**Product**
A heated pendulum control valve, DN200, with its own actuator and controller. A plate swings across the bore to throttle the flow, and the valve also closes gas-tight.

**Who needs it**
Builders of etch and deposition tools. It sits between process chamber and turbo pump, where cold surfaces collect residue.

**Fits between**
- ISO-F 200 flanges on both sides: bore 200 mm, twelve blind M10 threads 15 mm deep on 260 mm, recess 213.2 x 5 mm, mating flange 285 mm
- Compressed air, 4 to 7 bar, 6 mm tube
- 24 V DC for control, at most 80 W; 230 V for heat
- D-sub 9, 15 and 25 plugs; IP20

**Targets**
- Face to face: at most 100 mm
- Plan, without leads: 600 x 500 mm; height above the lower flange face: 380 mm
- Mass: at most 30 kg
- Full swing in 1 s, in at least 20,000 steps
- Closed, holds 1.2 bar from either side against vacuum, and stays closed without air or power
- Opens with up to 30 mbar across it
- Leak rate below 1e-9 mbar l/s; 150,000 closings before service
- Valve body held at 90 °C; survives 120 °C from the chamber
- Actuator and electronics below 60 °C; outside below 65 °C to the touch at the 90 °C setting
- Withstands halogen process gas
- Cleaned inside without taking the valve out of the line

**Business**
- 400 a year
- Factory cost at most €4,500; tooling for the whole product at most €20,000
- We are a vacuum machine shop. Two fitters assemble with hand tools; moulds and dies are bought outside.

The designer's answer:

**What the loads ask**

Closed, 1.2 bar acts over the circle of the sliding seal, radius 103 mm: 0.12 × π × 103² = 4.0 kN. This load, the 120 °C body and the 100 mm face to face shape everything else.

**Design decisions**

1. **Where the shaft stands.** The plate is 224 mm across, so its centre must travel over 212 mm to clear the bore. An arm of 189 mm swinging 70° gives 2 × 189 × sin 35° = 217 mm, 5 mm clear. A 150 mm arm would need 90° and put the shaft beside the rim of the 285 mm mating flange, with no room for an actuator. At 189 mm the actuator passes that flange by about 3 mm.

2. **A ring closes the valve, not the arm.** If the arm pressed the plate shut, 4.0 kN at 189 mm would bend the shaft with 757 N·m. At 150 MPa that needs a 37 mm shaft, with seals and bearings to match. Instead the plate swings 0.5 mm below a seat in the body, and a sealing ring rises 2 mm to meet it and carries it up to the seat. The shaft stays at 20 mm.

3. **Springs close, air opens.** Closing by air would lose the seal with the air supply. Thirty-six springs of about 16 N/mm, compressed 8.5 mm at the seat, give 4.9 kN against 4.0 kN. Pressure from the pump side pushes the plate onto its seat and takes only 0.4 kN off the ring.

4. **One annular piston.** Drawn back, the springs push 16 × 11 × 36 = 6.3 kN. Six separate cylinders at 4 bar would need 58 mm bores, but only 28 mm of radial room lies round the bore. An annular piston from radius 110 to 138 mm, less its six pins, gives 0.4 × 21,300 = 8.5 kN. The pins pass through the body to the ring, each with two O-rings and a vented space between them.

5. **An arm that gives.** The plate must cross the 0.5 mm gap and stay level. A slot parts the 12 mm arm into two 2 mm leaves, about 50 mm long. Their stress is 3 × 69,000 × 2 × 0.5 / 50² = 83 MPa, below the 97 MPa fatigue strength of 6061-T6. If pressure pushes the plate down, it lands after 1 mm on the end of the guide tube. The plate is 9.5 mm thick for stiffness: it sags about 0.2 mm under 1.2 bar, where 5 mm would sag 1.3 mm.

6. **Stack height.** The lower flange is a separate 16 mm cover, because piston and springs go in from below. The body is 72 mm: 26 mm below the slot, 25 mm of slot, and 21 mm above it for the blind M10 holes. Together they make 88 mm.

7. **Gearing for fine steps.** A 2000-line encoder straight on the shaft gives 8000 × 70/360 = 1,556 counts, too few. A single 20:1 gear pair with a 24-tooth pinion of module 0.8 needs a 384 mm wheel. A bought NEMA 17 stepper with a 5:1 gearhead, driving a 4:1 sector, gives 31,111 counts and 0.5 × 20 = 10 N·m before losses. The cost aim favours this catalogue motor over a special drive.

8. **Keeping heat out of the drive.** An all-metal stack would bring the actuator close to body temperature. A 5 mm phenolic sheet lies between pedestal and housing, and the bearing boss hangs in the hot parts with 1 mm of air round it. With the body at 120 °C and the housing at 60 °C the sheet passes about 0.3 × 0.0055 × 60 / 0.005 = 20 W. Steel screws, dowels and the shaft add to this; the total, with the motor's own heat, must still be set against what the housing sheds.

9. **Heating and jacket.** Mats of 210 W and 135 W warm body and bonnet, each behind its own 90 °C thermostat; a 140 °C hand-reset cut-out on the body switches both off, and the bonnet's mat has its own 150 °C thermal fuse. Four plastic shells stand off the metal. Injection moulds for parts over 300 mm would break the tooling limit, so the shells are thermoformed.

10. **Cleaning in the line.** A bonnet closes the side of the slot. At most 0.2 bar pushes it outward, 0.02 × 342 × 42.5 = 290 N, so four M6 screws hold it. Two guide pins carry it, and its heating mat unplugs as it slides off. One M8 screw, facing the opening when the valve is open, draws the plate's vee onto two flats of the shaft. The ring unlocks with a 5° turn. Air alone holds 6.3 kN of springs off the fitter's fingers, so before release the valve needs a mechanical lock, set from outside before the bonnet comes off, that keeps the piston down with air and power off. Still to be worked out are a way in to the piston, which the lower mating flange, the jacket and the air chamber shut in, and the number of places to hold it, as it is only 6.5 mm thick and must not bend.

11. **Gas side.** Aluminium 6061-T6, stainless steel and FKM; the plate screw is also silver-plated against galling. The large O-rings are squeezed 23 % where they rest and 13 % where they slide. Two O-rings seal the shaft, with a plugged test port between them.

**How each piece is made**

- Body, bonnet, plate, pedestal, housing, adapter, controller base: milled from aluminium plate. Most inside corners are round, and the slot opens to the bonnet. The body's seat and chamber are turned.
- Cover, ring, piston: turned, then drilled or milled; grooves open to a face or a rim.
- Shaft and pins: turned stainless 304; the shaft's seal track and bearing seats are ground in one holding.
- Sector and pinion: 42CrMo4, hobbed, standard module.
- Retainer, ring handle, controller lid: laser-cut flat sheet.
- Controller case: extruded 6063-T6, one die, even wall, screw ports in the profile.
- Shells and terminal box: thermoformed PC V0, with draft, then trimmed.
- Heat barrier, box frame, reset plunger: phenolic laminate, milled or turned.
- Liners: die-cut silicone sponge. Springs: coiled 301.
- Bought: motor, solenoid, air sensor, fittings, 6805 bearings, mats, cut-out, fuse, terminals, seals, screws.

**Order of assembly**

1. Join piston and pins, slide them into the body from below, add springs and cover, 24 M6 screws.
2. Fit the body's mat, shells, cut-out, terminals and box frame.
3. Screw down the pedestal and lay the barrier on it.
4. Build the actuator on the bench: shim, shaft with bearings, retainer, sector, adapter with motor and air valve. Four long M6 screws hold it all to the body.
5. Fit case and base, then the lid with its board.
6. With the piston drawn down by air, lock the ring on its pins and fit the plate. Hands are in the slot here, so this step needs the piston's lock as much as cleaning does.
7. Close the jacketed bonnet; add reset plunger, terminal box and lead.

**Check against the brief**

- Flanges, bore, air and plug connections: met; bore 200 mm, twelve M10 15.3 mm deep on 260 mm, recess 213.2 x 5 mm, 6 mm elbow, D-sub 9, 15 and 25.
- Face to face: met, 88 of 100 mm.
- Plan and height: met, 540 x 439 of 600 x 500 mm and 333 of 380 mm.
- Mass: met, 26 of 30 kg.
- Full swing in 1 s: to be tested. Speeding the plate up takes only about 0.2 N·m, and with the valve on edge its weight adds up to 2 N·m; seal drag is unknown. The spring against play must outdo weight and drag, so closing against it takes at least 0.2 + 2 + 2 = 4.2 N·m plus twice the drag, out of 10 N·m before losses.
- Steps: met as encoder counts, 31,111, but missed at the plate on reversing: the plate's centre travels 189 × π × 70/180 = 231 mm, so one step there is 231 / 20,000 = 0.012 mm, against 0.4 mm of play. How finely the plate follows once the play is taken up is to be tested.
- 1.2 bar from either side: the force is met cold, 4.9 against 4.0 kN plus about 0.2 kN to bend the leaves; what the springs lose at 120 °C must be worked out, and tightness tested.
- Stays closed without air or power: met, by springs.
- Opening at 4 bar: to be tested; 2.2 kN is left for seal drag.
- Opening at 30 mbar: to be tested; about 100 N then bends the leaves towards the tube.
- Leak rate and 150,000 closings: to be tested.
- 90 °C hold, 120 °C survival, 60 °C actuator: to be tested.
- 65 °C outside: missed at the jacket's 18 x 44 mm back window, its four 17 x 16 mm key windows and the cover flange's bare rim, where a finger meets metal at 90 °C; all need covering. The shells are to be tested.
- Halogen gas: materials chosen for it; seal life and the plate screw's silver to be tested.
- Control power: met, 60 of 80 W at 24 V. IP20: met; the lid's free openings are at most 4 mm wide, against 12.5 mm, and the box covers the mains terminals.
- Cleaning in the line: missed. The access is there, but only air keeps the springs off hands inside.
- 400 a year by two fitters with hand tools: not shown; the hours per valve must be worked out.
- Factory cost and tooling: not costed; both need quotes before release, against €4,500 and €20,000. Catalogue drive, thermoformed shells and flat laser parts serve them.

Open before release:
- The encoder sits ahead of the gears. Their 0.08 mm of play becomes 0.08 × 189 / 38.4 = 0.4 mm at the plate, plus the gearhead's own. Before release the valve needs a spring that loads the sector towards open, against seal drag and the plate's weight, to take up both; its torque comes off the motor's 10 N·m. The seal drag must be measured before the spring can be sized, and a place for it has to be found, as only 8.5 mm lie between the retainer's screw heads and the sector. The model still has neither this spring nor the mechanical lock for the piston.
- If power fails while throttling, the ring rises wherever the plate stands, and the line is not isolated. The buyer must be asked whether it has to close then; if so, the controller needs stored power to swing the plate home first.
- The spring margin on the seat side is 0.7 kN once the leaves are bent, so spring force at the fitted length must be checked on delivery; rate alone would pass a spring wound too short.

design.py (build123d, millimetres) builds the pieces and their assembly, and ends with product, the parts list, where each made piece names the folder of its shop programs. Its other words: bodies: what moves as one, the first standing still; joins: how the copies of a body hold; joints: a tree, each at 0 in the pose drawn; after: joints that move first; holds_by: the pair that keeps a setting, or hand, or load; stops: copies that meet at the end of a range; couples: gears, screws, belts and cables; springs: their two ends; order: each copy with the way it comes from, and how far; show: about six seconds of the product at work; stands: false if it is held, hung or bolted down; mounted: what a wall, door or bench holds; set: formed after fitting; along: threaded on before the wire is fixed; part_of: the larger machine; in_place: wound, tied or threaded where it sits; yearly: how many are made in a year; spec: the ratings, loads, sizes and flows of such a product; turn: leaves its place by turning; aside: pushed off its place meanwhile; harnesses: wires and cables with their ends, holds and runs, cut to length. Part 1 of 3:

FILE: design.py
"""Heated DN200 pendulum control valve: a stepper swings the plate, springs seal it, air releases it."""
from functools import cache
from math import acos, asin, atan2, cos, degrees, hypot, pi, radians, sin, tan

from build123d import *


# Heights count from the body's underside. An outline is a belt round circles (x, y, radius); a negative radius is a hollow.
# Flanges: ISO-F 200
BORE_R, FLANGE_R, BOLT_R, FACE_R, FACE_H = 100, 150, 130, 142.5, 7
RECESS_R, RECESS_H, BOLT_DEPTH = 106.6, 5, 15.3
BOLT_L, BOLT_OUT, BOLT_HEAD = 35, 22, 10  # washer, mating flange and centring ring lie under the head
BODY_H, COVER_H, SEAT_CHAMFER = 72, 16, 1

# Body and bonnet
JOINT_X, FRONT_Y, BACK_Y = -160, -160, 225
PIVOT, SWING = Vector(-110, 154), 70
METAL = [(0, 0, FLANGE_R), (-105, 135, 90), (-142, 135, 90), (-235, 0, 123), (-165, -30, 130), (-32, -30, 130)]
FLOOR, CEILING, ROOM_R = 26, 51, 138
SLOT_Y, SLOT_CORNER, SLOT_STEPS = -151, 11, [(183, -80), (155, -62), (138, -20)]  # front wall; back wall and end of each step
PARKING = [(-120, 0, 151), (-217, -2, 118), (-165, -33, 116)]  # room for the open plate
PARKING_H, PARKING_CORNER = 26.5, 13
MOUTH, MOUTH_SEAL = (16, 36), (342, 42.5, 12)  # middle; length, height and corner along the bonnet seal
GUIDE_PINS, GUIDE_PIN = [(-100, 66), (140, 66)], (6, 30, 12)  # carry the bonnet while it is screwed on: size, length, depth
GUIDE_HOLE = GUIDE_PIN[0] + 0.3, GUIDE_PIN[1] - GUIDE_PIN[2] + 2
BONNET_SCREWS = [(y, z) for y in (-134, 175) for z in (7, 65)]
BONNET_LUG, NOTCH_H, NOTCH_SIDE = 16, 13, 8
CORD, GROOVE_W, GROOVE_H = 3.5, 4.6, 2.7  # large O-rings at rest, squeezed 23 %
SLIDING_W, SLIDING_H = 4.1, 3.05  # those that slide, squeezed 13 %
LEAD_IN, LEAD_ANGLE = 1.5, 30  # where a sliding O-ring enters its bore
FLARE = LEAD_IN * tan(radians(LEAD_ANGLE))
PIPE_D, PIPE_PITCH, PIPE_DEPTH = 9.73, 0.907, 11  # 1/8 pipe thread, ISO 228 and ISO 7
PUMP_Z, PUMP_D, PUMP_DEPTH = 60, 5, 63  # port between the shaft seals
AIR_D, AIR_Z, AIR_MOUTH_Y, SPOT_D, AIR_STEPS = 5, 16.5, 213, 16, [(8.8, 35), (6, 106)]  # drillings to the piston
TRANSFER_D, TRANSFER_H = 9, 1.5  # seat of an air transfer O-ring
EARTH_X = -135  # screw for the installer's earth lead, beside the pumping port

# Isolation mechanism
STROKE, OVERTRAVEL, PLAY = 2, 3.5, 0.1  # with the plate out, the springs push the ring on until its seal is off the guide
CHAMBER_RI, CHAMBER_RO, LAND_H, LAND_GAP = 110, 138, 2.5, 0.5  # 4 bar gives 8.5 kN; the cover's land closes the flange holes and stops the piston
PISTON_Z, PISTON_H = LAND_H + STROKE, 6.5
CHAMBER_H = PISTON_Z + PISTON_H + OVERTRAVEL
SPRING_R, SPRING_STEP, POCKET_D, PISTON_POCKET, COVER_POCKET = 124, 8, 16, 2.5, 13.5
SPRING_D, SPRING_WIRE, SPRING_FREE, SPRING_COILS = 15, 2.1, 29.5, 5  # together 4.9 kN on the seat, against 4.0 kN of 1.2 bar; 6.3 kN drawn back
SPRING_FITTED = COVER_POCKET + PISTON_Z + PISTON_POCKET
COVER_SCREW_R, COVER_THREAD, VENT_D, VENT_Z, BREATHER = 144, 18, 3, 11, (3, 0.5)
GUIDE_R, GUIDE_Z, REST_GAP = 103, 33.5, 1  # the cover's tube guides the ring, and its end stops a plate that pressure pushes down
PILOT_R, PILOT_H, RELIEF_R = GUIDE_R + 0.05, 5, GUIDE_R + 1
TUBE_SEAL, GATE_SEAL = 205, 212
GATE_R, DOVETAIL_W, DOVETAIL_ANGLE, ENTRY_D = (GATE_SEAL + CORD) / 2, 6.2, 60, 6.5  # dovetails keep the gate and bonnet O-rings
DOVETAIL_MOUTH = DOVETAIL_W - 2 * GROOVE_H / tan(radians(DOVETAIL_ANGLE))
RING_Z, RING_H, RING_R, GUIDE_SEAL_Z = FLOOR + STROKE + 0.5, 9.5, 116, 3.25
LIP_R, LIP_H, TWIST, KEYHOLE_D, KEYWAY_W = 129, 4.5, 5, 9, 5.6
PIN_R, PIN_BORE, PIN_D, NECK_D, PIN_HEAD_D, PIN_HEAD_H, PIN_THREAD = 122, 10, 9.6, 5, 8, 2, 6.3
PIN_L, NECK_L = RING_Z - PISTON_Z - PISTON_H, LIP_H + 0.2
PIN_SEALS, PIN_GROOVE_D, PIN_GROOVE_W, PIN_LEAD_IN = (6.8, 10.6), 7.1, 2.2, 0.5  # one against the air, one against the vacuum
PIN_VENT_Z, PIN_VENT_D, PIN_PORT_D = sum(PIN_SEALS) / 2, 1.8, 0.8  # the room between them breathes through the pin and the cover
HANDLE_T, HANDLE_W, HANDLE_TIP, HANDLE_FOOT, HANDLE_HOLE = 4, 20, 250, (11, 38), (122, 13)
KEEP_X, KEEP_PIN, KEEP_W, KEEP_Z, KEEP_DEPTH = -167, (5, 14), 7, 19.5, 12  # the handle's pin, in a notch of the bonnet, keeps the ring locked

# Plate
PLATE_R, PLATE_Z, PLATE_H, SEAT_GAP = 112, RING_Z + RING_H, 9.5, 0.5
RIM_RI, RIM_RO, RIM_TOP = 102, 106, CEILING - SEAT_GAP - PLATE_Z
ARM_W, ARM_H = 40, 12
ARM_SLOT, ARM_SLOT_X = (58, 8), 47  # parts the arm into two leaves, on which the plate crosses the seat gap and stays level
HUB_L, HUB_SEAT, HUB_DROP, HUB_TURN = 28, 23, 6, 15  # the screw faces the bonnet opening when the valve is open
HUB_Z = (ARM_H - HUB_DROP) / 2
VEE, VEE_RELIEF, LEDGE_H, LEDGE_PLAY = 7, (8, 3.5), 3, 0.06  # the screw draws the hub's vee onto two flats, between two ledges

# Actuator, about the shaft
ACTUATOR_TURN, FLANK_ANGLE, FLANK_OUT = 12, 56, 41


def flank(y, r):
    """The circle that touches the actuator's slanted flank."""
    return (FLANK_OUT - r - abs(y) * sin(radians(FLANK_ANGLE))) / cos(radians(FLANK_ANGLE)), y, r


def both_sides(half):
    return half + [(x, -y, *rest) for x, y, *rest in reversed(half)]


CASE = both_sides([(-68, -31, 24), flank(-20, 35), flank(-10, 14)])
EAR_X, EAR_Y, EAR_R = 57, 12, 10
DRIVE = both_sides([*CASE[:2], flank(-30.5, -8.5), (EAR_X, -EAR_Y, EAR_R)])
FOOT = both_sides([(-27, -25, 8), (-20, -49, 6), *DRIVE[1:4]])
PEDESTAL_H, HOUSING_H, FOOT_H, ADAPTER_H, BASE_H, CASE_H, LID_T = 10, 57, 11, 23, 10, 146, 2.5
CLAMP_AT, CLAMP_ROOM, CLAMP_BUSH = (35, -5), (12, 12.5), 5  # the pedestal's screw shows in a niche
BOSS_D, BOSS_L, LIP_D = 44, 12, 32
BARRIER_T, BOSS_ROOM, BOSS_SINK = 5, BOSS_D + 2, BOSS_L - PEDESTAL_H + 1  # laminate and an air gap keep the body's heat from the actuator
SHIM_T = 0.5  # under the lower bearing, picked to set the seat gap
BEARING_D, BEARING_BORE, BEARING_W, BEARING_Z = 37, 25, 7, (-8, 22)  # 6805
GEAR_FLOOR, RETAINER_T, RETAINER_D, RETAINER_SCREW_R = 30.5, 2, 53, 22.5
GEAR_ROOM = [(0, 0, 27.5), (-13, 34, 8.5), (-50, 20, 16), (-50, -20, 16), (-13, -34, 8.5)]
MOUNT_SCREWS, MOUNT_SINK = both_sides([(-18, -47), (24, -23)]), 12  # through the whole actuator, which comes off as one
ADAPTER_SCREWS, ADAPTER_SINK = both_sides([(-62, -44)]), 8
AIR_DROP, DOWEL_D, DOWEL_DEPTH, DOWEL_IN = (38, 0), 5, 8, 7.5
FOOT_DOWELS, GEAR_DOWELS = [(-29, 0), (52, 0)], [(-80, -24), (-80, 24)]
STOP_D, STOP_DEPTH, STOP_R, TIGHT = 8, 16, 31, 0.02
TAIL, TAIL_ANGLE, CENTRING_R = (25, 9), -25, 22  # a screw from behind meets the sector's tail and centres the closed plate
SHAFT_D, SHAFT_BORE, SEAT_D, COLLAR_D, SHANK_D, SQUARE_PLAY = 20, 20.5, BEARING_BORE + 0.01, 28.5, 24, 0.06
SQUARE, SQUARE_CORNER = 16, 3.5  # drives the shaft from the sector
SHAFT_SEALS, SHAFT_GROOVE_D, SHAFT_GROOVE_W = (55, 65), 23.7, 3.2
NOSE_D, NOSE_CONE = 18.8, 2  # the flats' edges pass the shaft seals without touching
MODULE, SECTOR_TEETH, PINION_TEETH, BACKLASH = 0.8, 96, 24, 0.04
SECTOR_Z, SECTOR_T, SECTOR_SPARE, SECTOR_HUB_R = 45, 8, 5.6, 16
PINION_T, PINION_HUB_D, PINION_L, PINION_SCREW_Z = 10, 17, 18, 14
MOTOR_X, MOTOR_TURN = -MODULE * (SECTOR_TEETH + PINION_TEETH) / 2, SWING * SECTOR_TEETH / PINION_TEETH
MOTOR_W, MOTOR_L, MOTOR_HOLES, MOTOR_PILOT, MOTOR_SHAFT, MOTOR_OUT = 42, 88, 31, 22, 8, 21  # NEMA 17 with its gearhead, 20:1 to the plate
MOTOR_SEAT, MOTOR_SINK, MOTOR_ROOM, ENCODER_D, ENCODER_H = 8, 3.5, 46, 36, 14
SENSOR_AT, HEAD_ROOM = (11, 0), (12, 5)  # the piston's air pressure tells whether the ring is drawn back or let go
SOLENOID_X, PORT_PITCH, SOLENOID_HOLES, GALLERY_Z, GALLERY_D, DROP_D = 26, 7, 27, 5, 4.2, 3.4

# Controller
CASE_WALL, PORT_R, TAB_W, TAB_AT, BACK_TAB_X = 2.5, 4, 15, -4, -83
CASE_SCREWS = [*both_sides([(-74, -49.5), (-4, -46.5)]), (42.5, 0)]
POSTS, POST_H = [(x, y) for x in (-83, 13) for y in (-31, 15)], 6
BOARD_T, BOARD_GAP, SHROUD_ROOM = 1.6, 6, 1.2  # a plug's shroud passes the lid
SOCKETS = {25: (-59, -16, 47.04), 15: (-39, -14, 33.32), 9: (-59, 28, 24.99)}  # D-sub, IEC 60807-3: place, span of the jack posts
BUTTON, BUTTON_D = (-39, 30), 4  # maintenance button
LAMPS, LAMP_D = [(-24, -44), (-17, -44)], 2.5  # ready and fault
VENT_SLOTS, VENT_SLOT = [(x, 0) for x in (-77, -73, -69)], (56, 2)
VENT_HOLES, VENT_HOLE_D = [(x, y) for x in range(20, 36, 5) for y in range(-15, 16, 5)], 2.5

# Heating jacket
JACKET = [(0, 0, 160), (-105, 135, 100), (-150, 135, 100), (-235, 0, 137), (-180, -30, 140), (-32, -30, 140)]
SHELL_T, SHELL_TOP, SHELL_BOTTOM, SHELL_EDGE, SHELL_GAP, OPENING_R = 2.5, 84.5, -8.5, 5, 3, 151.5
UPPER = ((27, 0), (46, -0.3), (SHELL_TOP, -2.3))  # height, and how far the wall stands outside the outline
LOWER = ((46, 3.1), (26, 2.8), (20, -1), (SHELL_BOTTOM, -2.5))
GRIPS, GRIP_W, GRIP_DEPTH, GRIP_EDGE, GRIP_LEDGE = [(-265, -143), (-252, 185)], 44, 9, 5.5, {UPPER: 54, LOWER: 14.5}
KEY_WINDOW = (17, 16, 5)  # a hex key reaches the bonnet screws through these
RIVET_Z, RIVET_HOLE, RIVET_GRIP, RIVET_ROOM = 36.5, 3.1, 6, 12
BACK_WINDOW = (PUMP_Z, (PIVOT.X + EARTH_X) / 2), (18, 44, 5)  # for the earth screw and the pumping port
BODY_RIVETS = [(-52, -175), (51, -157), (133, -97), (165, 0), (133, 97), (40, 170), (-50, 225), (-135, 240)]
BONNET_RIVETS = [(-184, -175), (-282, -141), (-359, -69), (-365, 60), (-295, 142), (-190, 232)]
BODY_SPACERS, BONNET_SPACERS = [(-130, -124), (-65, -150), (0, 166), (-131, 96)], [(-351, 2)]
UNDER_SPACERS = [(-171, -100), (-171, 140)]  # under the bonnet
SPACER_D, SPACER_H = 8, SHELL_TOP - SHELL_T - BODY_H
LINER_T, MAT_T = -SHELL_BOTTOM - SHELL_T, 1.5
BODY_MAT, BONNET_MAT = (-62, 8, 56), (-200, 22, 28)  # end, lower edge, width

# Terminal box, seen from the front
BOX_AT, BOX_W, BOX_H, BOX_D, BOX_T, BOX_CUT, BOX_DRAFT = (-115, -175.5, 40), 84, 82, 23, 2, 16, 3
BOX_SCREWS, RESET_D, GLAND_D, GLAND_AT = [(-37, 36), (37, -36)], 7, 12, (2, 11)
HATCH_AT, HATCH = (0, -4), (72, 73, 5)  # opening in the shells behind the box
FRAME_H, FRAME_T, FRAME, FRAME_ROOM = FRONT_Y - BOX_AT[1], 5.5, (70, 70, 4), (66, 66, 14)  # closes the box down to the body's wall
FRAME_SCREWS, SEAM_Y, SEAM_W, SEAM_T = [(31.5, 27.5), (-31.5, -35.5)], -6.5, 28, 2
LEADS_Y, LEADS_NOTCH = -22, (6, 4.5)
CUTOUT_HOLES, RESET_Z, RESET_GRIP = [(0, -12), (0, 12)], 19, 5
TERMINAL_AT, TERMINAL, POLE_PITCH, POLE_LEVELS = (0, -27.7), (16, 18, 12), 10, (3.5, 8.5)  # the frame's wall keeps it from turning
FUSE_AT, FUSE_Z, HOLDER_H = (-27.7, 2), 13, 18
SOCKET_L, PLUG_L, COUPLER, COUPLER_HOLES = 9.5, 15, (12, 5.5), 19  # the bonnet's mat plugs in as the bonnet slides home
LEAD_D, HEATER_AMPS = 6.8, 1.5

# Frames
O = (0, 0, 0)
VALVE = Pos(0, 0, BOLT_HEAD + BOLT_OUT + COVER_H)
ACTUATOR = Pos(PIVOT) * Rot(0, 0, ACTUATOR_TURN)
ARM = Pos(PIVOT) * Rot(0, 0, degrees(atan2(-PIVOT.Y, -PIVOT.X)))
FLANKS = [Rot(0, 0, -FLANK_ANGLE), Rot(0, 0, FLANK_ANGLE)]
JOINT, BACK = Plane.YZ.offset(JOINT_X), Plane.ZX.offset(BACK_Y)
BOX = Plane(BOX_AT, x_dir=(1, 0, 0), z_dir=(0, -1, 0))
WALL = BOX.offset(BOX_AT[1] - FRONT_Y)
GLAND = Pos(GLAND_AT[0], BOX_H / 2 - 0.5 - GLAND_AT[1] * tan(radians(BOX_DRAFT)), GLAND_AT[1]) * Rot(BOX_DRAFT - 90, 0, 0)
AIR = (ACTUATOR * Pos(AIR_DROP)).position
CLAMP = FLANKS[0] * Pos(CLAMP_AT)
BOLTS, COVER_SCREWS = PolarLocations(BOLT_R, 12, 15).locations, PolarLocations(COVER_SCREW_R, 24, 7.5).locations
PINS = PolarLocations(PIN_R, 6, 15).locations
SPRINGS = [Rot(0, 0, k * SPRING_STEP) * at for at in PolarLocations(SPRING_R, 12) for k in (-1, 0, 1)]  # three between each two flange screws
HANDLE_SCREWS = [(-HANDLE_HOLE[0], side * HANDLE_HOLE[1]) for side in (-1, 1)]
RETAINER_SCREWS = PolarLocations(RETAINER_SCREW_R, 3, 60).locations
MOTOR_SCREWS = [Pos(MOTOR_X, 0) * at for at in GridLocations(MOTOR_HOLES, MOTOR_HOLES, 2, 2)]
SOLENOID_SCREWS = [(SOLENOID_X, side * SOLENOID_HOLES / 2) for side in (-1, 1)]
AIR_PORTS, VALVE_PORTS = both_sides([(EAR_X, -EAR_Y)]), [(SOLENOID_X, k * PORT_PITCH) for k in (-1, 0, 1)]  # in, out; P, A, R
SECTOR_EDGES = 180 - SECTOR_SPARE, 180 + SWING + SECTOR_SPARE
STOP = Rot(0, 0, SECTOR_EDGES[0] - SWING - degrees(asin(STOP_D / 2 / STOP_R))) * Pos(STOP_R, 0)
CENTRING = Rot(0, 0, TAIL_ANGLE) * Pos(CENTRING_R, 0, SECTOR_Z + SECTOR_T / 2) * Rot(-90, 0, 0)
HUB = Rot(0, 0, HUB_TURN)
HUB_SCREW = HUB * Pos(0, -HUB_SEAT, HUB_Z) * Rot(90, 0, 0)
COUPLERS = [WALL.location * Pos(JOINT_X - BOX_AT[0] + length / 2, LEADS_Y) for length in (SOCKET_L, -PLUG_L)]
COUPLER_SCREWS = [at * Pos(0, side * COUPLER_HOLES / 2) for at in COUPLERS for side in (-1, 1)]
WALL_SCREWS = [WALL.location * Pos(at) for at in [*CUTOUT_HOLES, TERMINAL_AT, FUSE_AT, *FRAME_SCREWS]] + COUPLER_SCREWS[:2]
LOCKS = [FLANKS[0] * Pos(FLANK_OUT, -17), Pos(-45, 55) * Rot(0, 0, 90)]  # set screws on two dowels hold the controller
DOWELS = [at * Pos(-DOWEL_IN, 0) for at in LOCKS]
TABS = [at * Pos(FLANK_OUT, side * TAB_AT) for at, side in zip(FLANKS, (1, -1))]
OUTWARD, FLIP = Rot(0, 90, 0), Rot(180, 0, 0)
VENT = Pos(FLANGE_R, 0, VENT_Z) * OUTWARD  # lets the spring side of the piston breathe
GALLERIES = [(Pos(EAR_X + EAR_R, y, GALLERY_Z) * OUTWARD, EAR_X + EAR_R - x + 2) for x, y in (VALVE_PORTS[0], SENSOR_AT, VALVE_PORTS[2])]
GALLERIES += [(Pos(EAR_X, side * (EAR_Y + EAR_R), GALLERY_Z) * Rot(-90 * side, 0, 0), EAR_Y + EAR_R - PORT_PITCH) for side in (-1, 1)]
SHELL_SCREWS = {(UPPER, True): [Pos(*at, SHELL_TOP) for at in BODY_SPACERS], (UPPER, False): [Pos(*at, SHELL_TOP) for at in BONNET_SPACERS],
                (LOWER, True): [], (LOWER, False): [Pos(*at, SHELL_BOTTOM) * FLIP for at in UNDER_SPACERS]}
HOUSING_Z = BODY_H + PEDESTAL_H
SHAFT_SEATS = [HOUSING_Z + z - PLATE_Z for z in BEARING_Z]
SHAFT_SHOULDER = HOUSING_Z + SECTOR_Z - PLATE_Z
SHAFT_L, SHAFT_TIP, NOSE_Z = SHAFT_SHOULDER + SECTOR_T - 0.5, -HUB_DROP - LEDGE_H, ARM_H + 0.5
UP, DOWN = (Align.CENTER, Align.CENTER, Align.MIN), (Align.CENTER, Align.CENTER, Align.MAX)
CLEAR, SUNK = {3: 3.4, 4: 4.5, 5: 5.5, 6: 6.6, 8: 9}, {3: 6.8, 4: 9}


def belt(circles, grow=0):
    """The face inside a belt that runs anticlockwise round the circles."""
    spans = []
    for (x0, y0, r0), (x1, y1, r1) in zip(circles, circles[1:] + circles[:1]):
        angle = atan2(y1 - y0, x1 - x0) - acos((r0 - r1) / hypot(x1 - x0, y1 - y0))
        out = Vector(cos(angle), sin(angle))
        spans.append((Vector(x0, y0) + out * (r0 + grow), Vector(x1, y1) + out * (r1 + grow)))
    edges = []
    for (start, end), (onward, _) in zip(spans, spans[1:] + spans[:1]):
        edges += [Edge.make_line(start, end), Edge.make_tangent_arc(end, end - start, onward)]
    return Face(Wire(edges))


def turned(*points):
    """A solid turned about Z from corners (radius, height)."""
    with BuildPart() as part:
        with BuildSketch(Plane.XZ):
            Polygon(*points, align=None)
        revolve(axis=Axis.Z)
    return part.part


def groove(rim, root, middle, width):
    """The corners of a seal groove in a turned profile; a negative width runs downward."""
    return (rim, middle - width / 2), (root, middle - width / 2), (root, middle + width / 2), (rim, middle + width / 2)


def bores(level, places, d, depth):
    """Holes that go down from a height or plane, or up if the depth is negative."""
    plane = level if isinstance(level, Plane) else Plane.XY.offset(level)
    hole = Solid.make_cylinder(d / 2, abs(depth), Plane.XY.offset(min(0, -depth)))
    return [plane.location * (at if isinstance(at, Location) else Pos(at)) * hole for at in places]


def slot_steps():
    """Middle, width and end of each pocket of the body's slot."""
    return [(((SLOT_Y + back) / 2, (FLOOR + CEILING) / 2), back - SLOT_Y, end) for back, end in SLOT_STEPS]


def bore_profile():
    return [(0, 0), (PILOT_R + 0.5, 0), (PILOT_R, 0.5), (PILOT_R, PILOT_H), (RELIEF_R, PILOT_H + 1), (RELIEF_R, FLOOR), (ROOM_R, FLOOR),
            (ROOM_R, CEILING), (BORE_R + SEAT_CHAMFER, CEILING), (BORE_R, CEILING + SEAT_CHAMFER), (BORE_R, BODY_H - RECESS_H),
            (RECESS_R, BODY_H - RECESS_H), (RECESS_R, BODY_H), (0, BODY_H)]


def chamber_profile():
    return [(CHAMBER_RI, LEAD_IN), (CHAMBER_RI - FLARE, 0), (CHAMBER_RO + FLARE, 0), (CHAMBER_RO, LEAD_IN), (CHAMBER_RO, CHAMBER_H), (CHAMBER_RI, CHAMBER_H)]


def dovetail(middle, face):
    """The corners of a dovetail groove's section."""
    return [(middle + w / 2, face - h) for w, h in [(DOVETAIL_MOUTH, 0), (DOVETAIL_W, GROOVE_H), (-DOVETAIL_W, GROOVE_H), (-DOVETAIL_MOUTH, 0)]]


def mouth_seal():
    """The line of the bonnet's seal, and a plane across its lower run."""
    with BuildSketch() as outline, Locations(MOUTH):
        RectangleRounded(*MOUTH_SEAL)
    return outline.wire(), Plane.YZ.offset(MOUTH[0]).shift_origin((MOUTH[0], MOUTH[1] - MOUTH_SEAL[1] / 2, 0))


# Vacuum pieces
def make_body():
    with BuildPart() as body:
        extrude(belt(METAL), BODY_H)
        split(bisect_by=JOINT)
        with BuildPart(mode=Mode.SUBTRACT) as slot:
            for middle, width, end in slot_steps():
                with BuildSketch(JOINT), Locations(middle):
                    RectangleRounded(width, CEILING - FLOOR, SLOT_CORNER)
                extrude(amount=end - JOINT_X)
            fillet(slot.edges().group_by(Axis.X)[-1], SLOT_CORNER - 0.5)
        add([turned(*bore_profile()), turned(*chamber_profile())], mode=Mode.SUBTRACT)
        with Locations((0, 0, CHAMBER_H)), Locations(PINS):
            Cone(PIN_BORE / 2 + PIN_LEAD_IN, PIN_BORE / 2, PIN_LEAD_IN, align=UP, mode=Mode.SUBTRACT)
        air_mouth = Plane.ZX.offset(AIR_MOUTH_Y)
        for d, depth in AIR_STEPS:
            drill = turned((0, 0), (d / 2, 0), (d / 2, -depth), (0, -depth - d / 2 * tan(radians(20))))
            add(air_mouth.location * Pos(AIR_Z, AIR.X) * drill, mode=Mode.SUBTRACT)
        for holes in [
            (BODY_H, BOLTS, 10, BOLT_DEPTH),
            (BODY_H, [ACTUATOR * Pos(at) for at in MOUNT_SCREWS], 6, 14),
            (BODY_H, [ACTUATOR * CLAMP], 5, 12),
            (BODY_H, [ACTUATOR * Pos(at) for at in FOOT_DOWELS], DOWEL_D - TIGHT, DOWEL_DEPTH + 1),
            (BODY_H, BODY_SPACERS, 3, 9),
            (BODY_H, [PIVOT], BOSS_ROOM, BOSS_SINK),
            (BODY_H, [PIVOT], SHAFT_BORE, BODY_H - CEILING),
            *[(z + SHAFT_GROOVE_W / 2, [PIVOT], SHAFT_GROOVE_D, SHAFT_GROOVE_W) for z in SHAFT_SEALS],
            (BACK, [(PUMP_Z, PIVOT.X)], PIPE_D, PIPE_DEPTH),
            (BACK, [(PUMP_Z, PIVOT.X)], PUMP_D, PUMP_DEPTH),
            (BACK, [(PUMP_Z, EARTH_X)], 5, 10),
            (BODY_H, [AIR], TRANSFER_D, TRANSFER_H),
            (BODY_H, [AIR], AIR_D, BODY_H - AIR_Z),
            (air_mouth, [(AIR_Z, AIR.X)], SPOT_D, AIR_MOUTH_Y - BACK_Y),
            (air_mouth, [(AIR_Z, AIR.X)], PIPE_D, PIPE_DEPTH),
            (0, PINS, PIN_BORE, -FLOOR),
            (0, COVER_SCREWS, 6, -COVER_THREAD),
            (JOINT, BONNET_SCREWS, 6, -16),
            (JOINT, GUIDE_PINS, GUIDE_PIN[0] - TIGHT, -GUIDE_PIN[2] - 1),
            (0, WALL_SCREWS, 3, 5.5),
        ]:
            add(bores(*holes), mode=Mode.SUBTRACT)
    return body.part


def bonnet_notches():
    """Two opposite corners of the room behind each bonnet screw."""
    return [((-400, *low), (JOINT_X - BONNET_LUG, *high)) for y, z in BONNET_SCREWS
            for low, high in [zip((-200, y + NOTCH_SIDE) if y < 0 else (y - NOTCH_SIDE, 250),
                                  (-5, NOTCH_H) if z < NOTCH_H else (BODY_H - NOTCH_H, BODY_H + 5))]]


def make_bonnet():
    with BuildPart() as bonnet:
        extrude(belt(METAL), BODY_H)
        split(bisect_by=JOINT, keep=Keep.BOTTOM)
        with BuildPart(mode=Mode.SUBTRACT) as room:
            extrude(Pos(0, 0, FLOOR) * belt(PARKING), PARKING_H)
            fillet(room.edges().filter_by(Plane.XY), PARKING_CORNER)
        path, across = mouth_seal()
        with BuildSketch(JOINT.location * across.location):
            Polygon(*dovetail(0, 0), align=None)
        sweep(path=JOINT * path, mode=Mode.SUBTRACT)
        add(bores(JOINT, [across.origin], ENTRY_D, GROOVE_H), mode=Mode.SUBTRACT)
        with BuildSketch(JOINT), Locations((0, FLOOR)):
            RectangleRounded(KEEP_W, 2 * (FLOOR - KEEP_Z), 2)
        extrude(amount=-KEEP_DEPTH, mode=Mode.SUBTRACT)
        for low, high in bonnet_notches():
            with Locations(low):
                Box(*(Vector(high) - low), align=Align.MIN, mode=Mode.SUBTRACT)
        add(bores(JOINT, BONNET_SCREWS, CLEAR[6], BONNET_LUG), mode=Mode.SUBTRACT)
        add(bores(JOINT, GUIDE_PINS, *GUIDE_HOLE), mode=Mode.SUBTRACT)
        add(bores(BODY_H, BONNET_SPACERS, 3, 9) + bores(0, UNDER_SPACERS, 3, -9) + bores(0, COUPLER_SCREWS[2:], 3, 5.5), mode=Mode.SUBTRACT)
    return bonnet.part


def cover_top():
    """The cover's profile from its rim inward: the land with its breather groove, the O-ring's groove and the tube."""
    inner, outer, (wide, deep) = CHAMBER_RI + LAND_GAP, CHAMBER_RO - LAND_GAP, BREATHER
    return [(r, COVER_H + z) for r, z in [
        (FLANGE_R, 0), (outer, 0), (outer, LAND_H), *[(r, z) for z, r in groove(LAND_H, LAND_H - deep, PIN_R, -wide)], (inner, LAND_H), (inner, 0),
        (GUIDE_R + GROOVE_W, 0), (GUIDE_R + GROOVE_W, -GROOVE_H), (GUIDE_R, -GROOVE_H),
        (GUIDE_R, GUIDE_Z), (GUIDE_R - FLARE, GUIDE_Z + LEAD_IN), (GUIDE_R - FLARE, PLATE_Z - REST_GAP)]]


def make_cover():
    with BuildPart() as cover:
        add(turned((RECESS_R, 0), (FACE_R, 0), (FACE_R, FACE_H), (FLANGE_R, FACE_H), *cover_top(),
                   (BORE_R, COVER_H + PLATE_Z - REST_GAP), (BORE_R, RECESS_H), (RECESS_R, RECESS_H)))
        for holes in [(0, BOLTS, 10, -BOLT_DEPTH), (COVER_H + LAND_H, SPRINGS, POCKET_D, COVER_POCKET + LAND_H), (0, [VENT], VENT_D, FLANGE_R - SPRING_R),
                      (COVER_H, COVER_SCREWS, CLEAR[6], COVER_H), (0, COVER_SCREWS, 11, -FACE_H)]:
            add(bores(*holes), mode=Mode.SUBTRACT)
    return cover.part


def make_piston():
    inner, outer = CHAMBER_RI + PLAY, CHAMBER_RO - PLAY
    with BuildPart() as piston:
        add(turned((inner, 0), (outer, 0), *groove(outer, CHAMBER_RO - SLIDING_H, PISTON_H / 2, SLIDING_W), (outer, PISTON_H),
                   (inner, PISTON_H), *groove(inner, CHAMBER_RI + SLIDING_H, PISTON_H / 2, -SLIDING_W)))
        add(bores(0, SPRINGS, POCKET_D, -PISTON_POCKET), mode=Mode.SUBTRACT)
        add(bores(PISTON_H, PINS, 5, PISTON_H), mode=Mode.SUBTRACT)
    return piston.part


def make_pin():
    r, neck, head, top = PIN_D / 2, NECK_D / 2, PIN_HEAD_D / 2, PIN_L + NECK_L + PIN_HEAD_H
    with BuildPart() as pin:
        add(turned((0, -PIN_THREAD), (2, -PIN_THREAD), (2.5, 0.5 - PIN_THREAD), (2.5, -1.6), (1.9, -1.6), (1.9, 0), (r, 0),
                   *[corner for z in PIN_SEALS for corner in groove(r, PIN_GROOVE_D / 2, z, PIN_GROOVE_W)], (r, PIN_L), (neck, PIN_L), (neck, PIN_L + NECK_L),
                   (head, PIN_L + NECK_L), (head, top), (0, top)))
        with Locations((0, 0, top)):
            Box(PIN_HEAD_D, 1, 1, align=DOWN, mode=Mode.SUBTRACT)
        add(bores(PIN_VENT_Z + 0.5, [(0, 0)], PIN_VENT_D, PIN_L) + bores(Plane.YZ, [(0, PIN_VENT_Z)], PIN_PORT_D, -PIN_D), mode=Mode.SUBTRACT)
    return pin.part


def keyhole():
    """A pin's head passes the wide end; a small turn of the ring brings its neck to the narrow one."""
    with BuildSketch() as hole:
        entry = Vector(PIN_R, 0).rotate(Axis.Z, TWIST)
        SlotArc(Edge.make_circle(PIN_R, start_angle=0, end_angle=TWIST), KEYWAY_W)
        with Locations(entry):
            Circle(KEYHOLE_D / 2)
    return hole.face()


def make_ring():
    bore = GUIDE_R + PLAY
    with BuildPart() as ring:
        add(turned((bore, 0), (LIP_R, 0), (LIP_R, LIP_H), (RING_R, LIP_H), (RING_R, RING_H), *dovetail(GATE_R, RING_H), (bore, RING_H),
                   *groove(bore, GUIDE_R + SLIDING_H, GUIDE_SEAL_Z, -SLIDING_W)))
        add(bores(RING_H, [(GATE_R, 0)], ENTRY_D, GROOVE_H), mode=Mode.SUBTRACT)
        extrude([Rot(at.orientation) * keyhole() for at in PINS], LIP_H, dir=(0, 0, 1), mode=Mode.SUBTRACT)
        with Locations([Pos(at) * FLIP for at in HANDLE_SCREWS]):
            CounterSinkHole(CLEAR[4] / 2, SUNK[4] / 2, counter_sink_angle=90)
    return ring.part


def make_handle():
    with BuildPart() as handle:
        with BuildSketch() as outline:
            with Locations((-HANDLE_HOLE[0], 0)):
                Rectangle(*HANDLE_FOOT)
                Rectangle(HANDLE_TIP - HANDLE_HOLE[0], HANDLE_W, align=(Align.MAX, Align.CENTER))
            fillet(outline.vertices(), 2)
            with Locations(HANDLE_SCREWS):
                Circle(2, mode=Mode.SUBTRACT)
            with Locations((KEEP_X, 0)):
                Circle((KEEP_PIN[0] - TIGHT) / 2, mode=Mode.SUBTRACT)
        extrude(amount=HANDLE_T)
    return handle.part


def hub_outline():
    with BuildSketch() as outline:
        RectangleRounded(HUB_L, 2 * HUB_SEAT, 4, rotation=HUB_TURN)
        split(bisect_by=Plane.XZ.offset(-ARM_W / 2))
    return outline.face()


def plate_outline(radius):
    with BuildSketch() as outline:
        with Locations((PIVOT.length, 0)):
            Circle(radius)
            Rectangle(PIVOT.length, ARM_W, align=(Align.MAX, Align.CENTER))
        fillet(outline.vertices().group_by(Axis.X)[1], 15)
        add(hub_outline())
    return outline.face()


def vee():
    """A square whose two near sides are the shaft's flats."""
    with BuildSketch() as gap, Locations(HUB * Rot(0, 0, 45) * Pos(-VEE, -VEE)):
        Rectangle(ARM_W, ARM_W, align=Align.MIN)
    return gap.face()


def fork():
    with BuildSketch() as gap:
        add(vee())
        fillet(gap.vertices(), VEE_RELIEF[1])
        with Locations(HUB * Pos(0, -VEE_RELIEF[0])):
            Circle(VEE_RELIEF[1])
    return gap.face()


def arm_slot():
    with BuildSketch(Plane.XZ) as slot, Locations((ARM_SLOT_X, ARM_H / 2)):
        SlotOverall(*ARM_SLOT)
    return slot.sketch.face()


def make_plate():
    with BuildPart() as plate:
        extrude(plate_outline(PLATE_R), PLATE_H, dir=(0, 0, 1))
        extrude(plate_outline(RIM_RO), ARM_H, dir=(0, 0, 1))
        extrude(hub_outline(), HUB_DROP, dir=(0, 0, -1))
        with Locations((PIVOT.length, 0, RIM_TOP)):
            Cylinder(RIM_RO, RIM_TOP - ARM_H, align=DOWN)
            Cylinder(RIM_RI, RIM_TOP - PLATE_H, align=DOWN, mode=Mode.SUBTRACT)
        extrude(fork(), ARM_H, both=True, mode=Mode.SUBTRACT)
        extrude(arm_slot(), ARM_W, both=True, mode=Mode.SUBTRACT)
        add(bores(0, [HUB_SCREW], CLEAR[8], HUB_SEAT), mode=Mode.SUBTRACT)
    return plate.part


def square(play=0):
    with BuildSketch() as drive:
        RectangleRounded(SQUARE - play, SQUARE - play, SQUARE_CORNER)
    return drive.face()


def make_shaft():
    nose, seal, seat, collar, shank = NOSE_D / 2, SHAFT_D / 2, SEAT_D / 2, COLLAR_D / 2, SHANK_D / 2
    low, high = SHAFT_SEATS
    with BuildPart() as shaft:
        add(turned((0, SHAFT_TIP), (nose - 0.5, SHAFT_TIP), (nose, SHAFT_TIP + 1), (nose, NOSE_Z), (seal, NOSE_Z + NOSE_CONE),
                   (seal, low), (seat - 0.5, low), (seat, low + 0.5), (seat, low + BEARING_W),
                   (collar, low + BEARING_W), (collar, high), (seat, high), (seat, high + BEARING_W), (shank, high + BEARING_W + 1),
                   (shank, SHAFT_SHOULDER), (seal, SHAFT_SHOULDER), (seal, SHAFT_L), (0, SHAFT_L)))
        for z, length, kept in (-HUB_DROP, HUB_DROP + ARM_H + LEDGE_PLAY, vee()), (SHAFT_SHOULDER, SECTOR_T, square(SQUARE_PLAY)):
            with BuildSketch(Plane.XY.offset(z)):
                Circle(collar)
                add(kept, mode=Mode.SUBTRACT)
            extrude(amount=length, mode=Mode.SUBTRACT)
        add(bores(0, [HUB_SCREW], 8, 2 * HUB_SEAT), mode=Mode.SUBTRACT)
        add(bores(SHAFT_L, [(0, 0)], 6, 20), mode=Mode.SUBTRACT)
    return shaft.part


# Actuator
def niche():
    with BuildSketch() as room:
        with Locations(CLAMP * Pos(CLAMP_ROOM[0] / 2, 0)):
            SlotOverall(2 * CLAMP_ROOM[0], CLAMP_ROOM[0])
    return room.face()


def foot_plate(height):
    with BuildPart() as plate:
        extrude(belt(FOOT), height)
        for places, d in ([(0, 0)], BOSS_ROOM), (MOUNT_SCREWS, CLEAR[6]), (FOOT_DOWELS, CLEAR[5]), ([AIR_DROP], AIR_D):
            add(bores(height, places, d, height), mode=Mode.SUBTRACT)
        add(bores(height, [AIR_DROP], TRANSFER_D, TRANSFER_H), mode=Mode.SUBTRACT)
    return plate.part


def make_pedestal():
    with BuildPart() as pedestal:
        add(foot_plate(PEDESTAL_H))
        add(bores(PEDESTAL_H, [CLAMP], CLEAR[5], PEDESTAL_H), mode=Mode.SUBTRACT)
    return pedestal.part


def make_barrier():
    with BuildPart() as barrier:
        add(foot_plate(BARRIER_T))
        extrude(niche(), BARRIER_T, dir=(0, 0, 1), mode=Mode.SUBTRACT)
    return barrier.part


def make_housing():
    with BuildPart() as housing:
        extrude(Pos(0, 0, BARRIER_T) * belt(FOOT), FOOT_H - BARRIER_T)
        extrude(Pos(0, 0, FOOT_H) * belt(DRIVE), HOUSING_H - FOOT_H)
        with Locations((0, 0, BARRIER_T)):
            Cylinder(BOSS_D / 2, BARRIER_T + BOSS_L, align=DOWN)
        extrude(Pos(0, 0, GEAR_FLOOR) * belt(GEAR_ROOM), HOUSING_H, mode=Mode.SUBTRACT)
        extrude(niche(), CLAMP_ROOM[1], dir=(0, 0, 1), mode=Mode.SUBTRACT)
        for holes in [
            (GEAR_FLOOR, [(0, 0)], BEARING_D, GEAR_FLOOR - BEARING_Z[0] + SHIM_T),
            (0, [(0, 0)], LIP_D, BOSS_L),
            (BARRIER_T, FOOT_DOWELS, DOWEL_D + 0.05, -DOWEL_DEPTH),
            (0, [CENTRING], 6, -FLANK_OUT),
            (GEAR_FLOOR, RETAINER_SCREWS, 4, 8),
            (GEAR_FLOOR, [STOP], STOP_D - TIGHT, STOP_DEPTH + 1),
            (HOUSING_H, GEAR_DOWELS, DOWEL_D - TIGHT, DOWEL_DEPTH + 1),
            (HOUSING_H, MOUNT_SCREWS, CLEAR[6], HOUSING_H),
            (HOUSING_H, ADAPTER_SCREWS, 5, 12),
            (HOUSING_H, [AIR_DROP], AIR_D, HOUSING_H),
            (HOUSING_H, [AIR_DROP], TRANSFER_D, TRANSFER_H),
        ]:
            add(bores(*holes), mode=Mode.SUBTRACT)
    return housing.part


def make_retainer():
    with BuildPart() as retainer:
        add(make_tube(LIP_D, RETAINER_D, RETAINER_T))
        add(bores(RETAINER_T, RETAINER_SCREWS, CLEAR[4], RETAINER_T), mode=Mode.SUBTRACT)
    return retainer.part


def tooth_gaps(teeth, which):
    """Gaps between involute teeth of 20 degrees; tooth 0 points along +X."""
    pitch = MODULE * teeth / 2
    base, root = pitch * cos(radians(20)), pitch - 1.25 * MODULE
    roll = lambda r: tan(acos(min(1, base / r))) - acos(min(1, base / r))
    half = lambda r: degrees(pi / 2 / teeth + BACKLASH / 2 / pitch + roll(r) - roll(pitch))
    radii = [root + 0.5 * MODULE * k for k in range(6)]
    left, right = ([Vector(r, 0).rotate(Axis.Z, side * half(r)) for r in radii] for side in (1, -1))
    gap = Face(Wire([Edge.make_spline(right), Edge.make_line(right[-1], left[-1]), Edge.make_spline(left[::-1]), Edge.make_line(left[0], right[0])]))
    return [Rot(0, 0, (k + 0.5) * 360 / teeth) * gap for k in which]


def sector_blank():
    tip = MODULE * (SECTOR_TEETH / 2 + 1)
    with BuildSketch() as blank:
        Circle(tip)
        Polygon((0, 0), *[Vector(2 * tip, 0).rotate(Axis.Z, edge) for edge in SECTOR_EDGES], align=None, mode=Mode.INTERSECT)
        Circle(SECTOR_HUB_R)
        fillet([v for v in blank.vertices() if v.X < 0 and Vector(v).length < tip - 1], 9)
        Rectangle(*TAIL, rotation=TAIL_ANGLE, align=(Align.MIN, Align.MAX))
        fillet([v for v in blank.vertices() if v.X > 5 and v.Y < -1 and Vector(v).length < SECTOR_HUB_R + 1], 3.5)
        add(square(), rotation=ARM.orientation.Z - ACTUATOR_TURN, mode=Mode.SUBTRACT)
    return blank.face()


def make_sector():
    first, last = (int(edge * SECTOR_TEETH / 360) for edge in SECTOR_EDGES)
    with BuildPart() as sector:
        with BuildSketch():
            add(sector_blank())
            add(tooth_gaps(SECTOR_TEETH, range(first, last + 1)), mode=Mode.SUBTRACT)
        extrude(amount=SECTOR_T)
    return sector.part


def make_pinion():
    with BuildPart() as pinion:
        with BuildSketch():
            Circle(MODULE * (PINION_TEETH / 2 + 1))
            add(tooth_gaps(PINION_TEETH, range(PINION_TEETH)), mode=Mode.SUBTRACT)
        extrude(amount=PINION_T)
        Cylinder(PINION_HUB_D / 2, PINION_L, align=UP)
        Hole(MOTOR_SHAFT / 2)
        add(bores(Plane.YZ, [(0, PINION_SCREW_Z)], 4, -PINION_HUB_D), mode=Mode.SUBTRACT)
    return pinion.part


def motor_room():
    with BuildSketch() as room, Locations((MOTOR_X, 0)):
        RectangleRounded(MOTOR_ROOM, MOTOR_ROOM, 7)
    return room.face()


def make_adapter():
    with BuildPart() as adapter:
        extrude(belt(DRIVE), ADAPTER_H)
        extrude(Pos(0, 0, MOTOR_SEAT) * motor_room(), ADAPTER_H, mode=Mode.SUBTRACT)
        for holes in [
            (MOTOR_SEAT, [(MOTOR_X, 0)], MOTOR_PILOT + 0.05, MOTOR_SEAT),
            (MOTOR_SEAT, MOTOR_SCREWS, CLEAR[3], MOTOR_SEAT),
            (0, MOTOR_SCREWS, 6.5, -MOTOR_SINK),
            (0, [(0, 0)], HEAD_ROOM[0], -HEAD_ROOM[1]),
            (ADAPTER_H, ADAPTER_SCREWS, CLEAR[5], ADAPTER_H),
            (ADAPTER_H, ADAPTER_SCREWS, 11, ADAPTER_SINK),
            (ADAPTER_H, MOUNT_SCREWS, CLEAR[6], ADAPTER_H),
            (ADAPTER_H, MOUNT_SCREWS, 11, MOUNT_SINK),
            (ADAPTER_H, GEAR_DOWELS, DOWEL_D + 0.05, ADAPTER_H),
            (ADAPTER_H, DOWELS, DOWEL_D - TIGHT, DOWEL_DEPTH + 1),
            (ADAPTER_H, [SENSOR_AT], 5, 7),
            (ADAPTER_H, SOLENOID_SCREWS, 3, 8),
            (ADAPTER_H, AIR_PORTS, PIPE_D, 9),
            (ADAPTER_H, [*AIR_PORTS, *VALVE_PORTS, SENSOR_AT], DROP_D, ADAPTER_H - GALLERY_Z),
            (0, [AIR_DROP], DROP_D, -GALLERY_Z),
            *[(Plane(at), [(0, 0)], GALLERY_D, depth) for at, depth in GALLERIES],
            *[(Plane(at), [(0, 0)], 5, 6.5) for at, _ in GALLERIES],
        ]:
            add(bores(*holes), mode=Mode.SUBTRACT)
    return adapter.part


# Controller
def base_outline():
    with BuildSketch() as outline:
        add(belt(CASE))
        split(bisect_by=Plane.YZ.offset(BACK_TAB_X + 0.3))
        with Locations(TABS):
            RectangleRounded(12, TAB_W + 0.6, 3.25, mode=Mode.SUBTRACT)
        add(motor_room(), mode=Mode.SUBTRACT)
        with Locations((SOLENOID_X - 6.5, 0)):
            RectangleRounded(32, 37, 4, mode=Mode.SUBTRACT)
    return outline.face()


def make_base():
    with BuildPart() as base:
        extrude(base_outline(), BASE_H, dir=(0, 0, 1))
        add(bores(BASE_H, DOWELS, DOWEL_D + 0.2, BASE_H) + bores(BASE_H, ADAPTER_SCREWS, CLEAR[5], BASE_H), mode=Mode.SUBTRACT)
        add(bores(BASE_H / 2, [at * OUTWARD for at in LOCKS], 4, DOWEL_IN), mode=Mode.SUBTRACT)
        with Locations([Pos(at) * FLIP for at in CASE_SCREWS]):
            CounterSinkHole(CLEAR[3] / 2, 3.5, counter_sink_angle=90)
    return base.part


def case_section():
    with BuildSketch() as room:
        add(belt(CASE, -CASE_WALL))
        with Locations(CASE_SCREWS):
            Circle(PORT_R, mode=Mode.SUBTRACT)
        wall = belt(CASE, -CASE_WALL).outer_wire()
        fillet([v for v in room.vertices() if wall.distance_to(v) < 0.001
                and any(abs((Vector(v) - at).length - PORT_R) < 0.001 for at in CASE_SCREWS)], 1)
    return Face(belt(CASE).outer_wire(), [room.face().outer_wire()])


def case_rebate():
    """What is cut from the case's lower end to leave its three tabs."""
    with BuildSketch() as rebate:
        add(belt(CASE, 14))
        split(bisect_by=Plane.YZ.offset(BACK_TAB_X))
        with Locations(TABS):
            Rectangle(36, TAB_W, mode=Mode.SUBTRACT)
        fillet([v for v in rebate.vertices() if v.X < BACK_TAB_X + 1 or any((Vector(v) - at.position).length < 20 for at in TABS)], 5.5)
    return rebate.face()


def make_case():
    with BuildPart() as case:
        extrude(case_section(), CASE_H, dir=(0, 0, 1))
        extrude(case_rebate(), BASE_H, dir=(0, 0, 1), mode=Mode.SUBTRACT)
        add(bores(CASE_H, CASE_SCREWS, 3, 9), mode=Mode.SUBTRACT)
        add(bores(BASE_H, CASE_SCREWS, 3, -9), mode=Mode.SUBTRACT)
    return case.part


def socket_place(pins):
    return Pos(SOCKETS[pins][:2]) * Rot(0, 0, 90)


def jack_posts():
    return [socket_place(pins) * Pos(side * span / 2, 0) for pins, (_, _, span) in SOCKETS.items() for side in (-1, 1)]


def socket_shell(pins, grow=0):
    with BuildSketch() as shell:
        Trapezoid(SOCKETS[pins][2] - 7.5 + 2 * grow, 8.4 + 2 * grow, 80)
        fillet(shell.vertices(), 2.5 + grow)
    return shell.face()


def lid_outline():
    with BuildSketch() as outline:
        add(belt(CASE))
        add([socket_place(pins) * socket_shell(pins, SHROUD_ROOM) for pins in SOCKETS], mode=Mode.SUBTRACT)
        with Locations(VENT_SLOTS):
            SlotOverall(*VENT_SLOT, rotation=90, mode=Mode.SUBTRACT)
        for places, d in (VENT_HOLES, VENT_HOLE_D), (jack_posts(), 3.2), (POSTS + CASE_SCREWS, CLEAR[3]), ([BUTTON], BUTTON_D), (LAMPS, LAMP_D):
            with Locations(places):
                Circle(d / 2, mode=Mode.SUBTRACT)
    return outline.face()


def make_lid():
    with BuildPart() as lid:
        extrude(lid_outline(), LID_T, dir=(0, 0, 1))
        with Locations((0, 0, LID_T)), Locations(CASE_SCREWS):
            CounterSinkHole(CLEAR[3] / 2, SUNK[3] / 2, counter_sink_angle=90)
    return lid.part


def board_outline():
    with BuildSketch() as outline:
        add(belt(CASE, -CASE_WALL - 1))
        with Locations(CASE_SCREWS):
            Circle(PORT_R + 1.5, mode=Mode.SUBTRACT)
    return outline.face()


def make_board():
    with BuildPart() as board:
        extrude(board_outline(), BOARD_T, dir=(0, 0, 1))
        add(bores(BOARD_T, POSTS + jack_posts(), 3.2, BOARD_T), mode=Mode.SUBTRACT)
    return board.part


# Heating jacket
def on_jacket(near, z, out=0):
    """The place on the jacket's outline next to a point outside it: X runs along the wall, Y up and Z outward."""
    foot = belt(JACKET).outer_wire().closest_points(Vertex(*near, 0))[0]
    normal = (Vector(near) - foot).normalized()
    return Plane(foot + normal * out + (0, 0, z), x_dir=Vector(0, 0, 1).cross(normal), z_dir=normal).location


@cache
def jacket_form(levels, inset):
    """The solid inside the outer skin of one half of the jacket, or inside its inner skin."""
    (rim, _), (crown, crown_grow) = levels[0], levels[-1]
    way = 1 if crown > rim else -1
    crown, steps = crown - way * inset, [(z + inset / 3, grow) for z, grow in levels[1:-1]]
    with BuildPart() as grip:
        with BuildSketch(Plane.XZ) as plan, Locations((0, -GRIP_DEPTH - inset)):
            half = GRIP_W / 2 + inset * tan(radians(30))
            Polygon((-half, 0), (half, 0), (half + 30 * tan(radians(30)), 30), (-half - 30 * tan(radians(30)), 30), align=None)
            fillet(plan.vertices().group_by(Axis.Y)[0], 3 + inset)
        extrude(amount=45, dir=(0, way, 0), taper=-3)
        fillet([e for e in grip.faces().sort_by(Axis(O, (0, way, 0)))[0].edges() if e.center().Z < 10], 2 + inset)
    with BuildPart() as form:
        loft([Pos(0, 0, z) * belt(JACKET, grow - inset) for z, grow in (levels[0], *steps, (crown, crown_grow))], ruled=True)
        skin = form.part.shell()
        with Locations([on_jacket(near, GRIP_LEDGE[levels] - way * inset) for near in GRIPS]):
            add(grip.part, mode=Mode.SUBTRACT)
        fillet([e for e in form.edges(Select.NEW) if skin.distance_to(e @ 0.5) < 0.01 and abs((e @ 0.5).Z - crown) > 0.01], GRIP_EDGE - inset)
        fillet(form.edges().filter_by_position(Axis.Z, crown - 0.01, crown + 0.01), SHELL_EDGE - inset)
    return form.part


def hatch(size=HATCH):
    with BuildSketch() as opening, Locations(HATCH_AT):
        RectangleRounded(*size)
    return opening.face()


def make_shell(levels, on_body):
    with BuildPart() as shell:
        add(jacket_form(levels, 0))
        add(jacket_form(levels, SHELL_T), mode=Mode.SUBTRACT)
        if on_body:
            split(bisect_by=JOINT.offset(SHELL_GAP / 2))
            Hole(OPENING_R)
            extrude(BOX * hatch(), -FRAME_H, mode=Mode.SUBTRACT)
        else:
            split(bisect_by=JOINT.offset(-SHELL_GAP / 2), keep=Keep.BOTTOM)
            with BuildSketch(JOINT), Locations(BONNET_SCREWS):
                RectangleRounded(*KEY_WINDOW)
            extrude(amount=JOINT_X, mode=Mode.SUBTRACT)
        add(bores(0, [on_jacket(near, RIVET_Z, 5) for near in (BODY_RIVETS if on_body else BONNET_RIVETS)], RIVET_HOLE, 10), mode=Mode.SUBTRACT)
        if levels == UPPER and on_body:
            extrude(Pos(0, 0, BODY_H) * ACTUATOR * belt(FOOT, 1), 20, mode=Mode.SUBTRACT)
            with BuildSketch(BACK), Locations(BACK_WINDOW[0]):
                RectangleRounded(*BACK_WINDOW[1])
            extrude(amount=20, mode=Mode.SUBTRACT)
        for at in SHELL_SCREWS[levels, on_body]:
            with Locations(at):
                CounterSinkHole(CLEAR[3] / 2, SUNK[3] / 2, 2 * SHELL_T, counter_sink_angle=90)
    return shell.part


def liner_outline():
    with BuildSketch() as outline:
        add(belt(METAL, -2))
        split(bisect_by=JOINT.offset(-BONNET_LUG), keep=Keep.BOTTOM)
        with Locations(BONNET_SPACERS):
            Circle(SPACER_D + 1, mode=Mode.SUBTRACT)
    return outline.face()


def make_liner(thickness):
    with BuildPart() as liner:
        extrude(liner_outline(), thickness, dir=(0, 0, 1))
    return liner.part

def box_form(inset):
    w, h, cut = BOX_W / 2 - 0.5, BOX_H / 2 - 0.5, BOX_CUT
    with BuildPart() as form:
        with BuildSketch() as plan:
            Polygon((-w, -h), (w - cut, -h), (w, cut - h), (w, h), (cut - w, h), (-w, h - cut), align=None)
            fillet(plan.vertices(), 6)
            if inset:
                offset(amount=-inset)
        extrude(amount=BOX_D - inset, taper=BOX_DRAFT)
        fillet(form.edges().group_by(Axis.Z)[-1], 4 - inset)
    return form.part


def make_box():
    with BuildPart() as box:
        Box(BOX_W, BOX_H, BOX_T, align=UP)
        add(box_form(0))
        add(box_form(BOX_T), mode=Mode.SUBTRACT)
        add(bores(BOX_T, BOX_SCREWS, CLEAR[3], BOX_T), mode=Mode.SUBTRACT)
        add(bores(BOX_D, [(0, 0)], RESET_D, BOX_T), mode=Mode.SUBTRACT)
        add(bores(Plane(GLAND).offset(1), [(0, 0)], GLAND_D + 0.2, 2 * BOX_T), mode=Mode.SUBTRACT)
    return box.part


def seam_reliefs():
    """Room behind the frame's flange for the jacket's lap seam."""
    with BuildSketch() as rooms, Locations([(side * (FRAME[0] + SEAM_W) / 2, SEAM_Y) for side in (-1, 1)]):
        RectangleRounded(SEAM_W - 0.4, SEAM_W, 3.5)
    return rooms.faces()


def make_frame():
    with BuildPart() as frame:
        Box(BOX_W, BOX_H, FRAME_T, align=DOWN)
        extrude([Pos(0, 0, -SEAM_T) * room for room in seam_reliefs()], FRAME_T, dir=(0, 0, -1), mode=Mode.SUBTRACT)
        extrude(hatch(FRAME), FRAME_H, dir=(0, 0, -1))
        extrude(hatch(FRAME_ROOM), FRAME_H, dir=(0, 0, -1), mode=Mode.SUBTRACT)
        with Locations((0, LEADS_Y, -FRAME_H)):
            Box(BOX_W, *LEADS_NOTCH, align=UP, mode=Mode.SUBTRACT)
        add(bores(0, BOX_SCREWS, 3, FRAME_T) + bores(0, FRAME_SCREWS, CLEAR[3], FRAME_H), mode=Mode.SUBTRACT)
    return frame.part


def plunger_profile():
    """From the finger's end inward; the collar keeps it in the box."""
    r, face = RESET_D / 2 - 0.3, FRAME_H + BOX_D
    return [(r, face + 1), (r, face - BOX_T - 0.7), (r + 1.5, face - BOX_T - 0.7), (r + 1.5, RESET_Z - RESET_GRIP)]


def make_plunger():
    return turned((0, FRAME_H + BOX_D + 1), *plunger_profile(), (1.6, RESET_Z - RESET_GRIP), (1.6, RESET_Z), (0, RESET_Z + 0.6))


# Bought parts
def make_tube(bore, outside, height):
    return turned((bore / 2, 0), (outside / 2, 0), (outside / 2, height), (bore / 2, height))
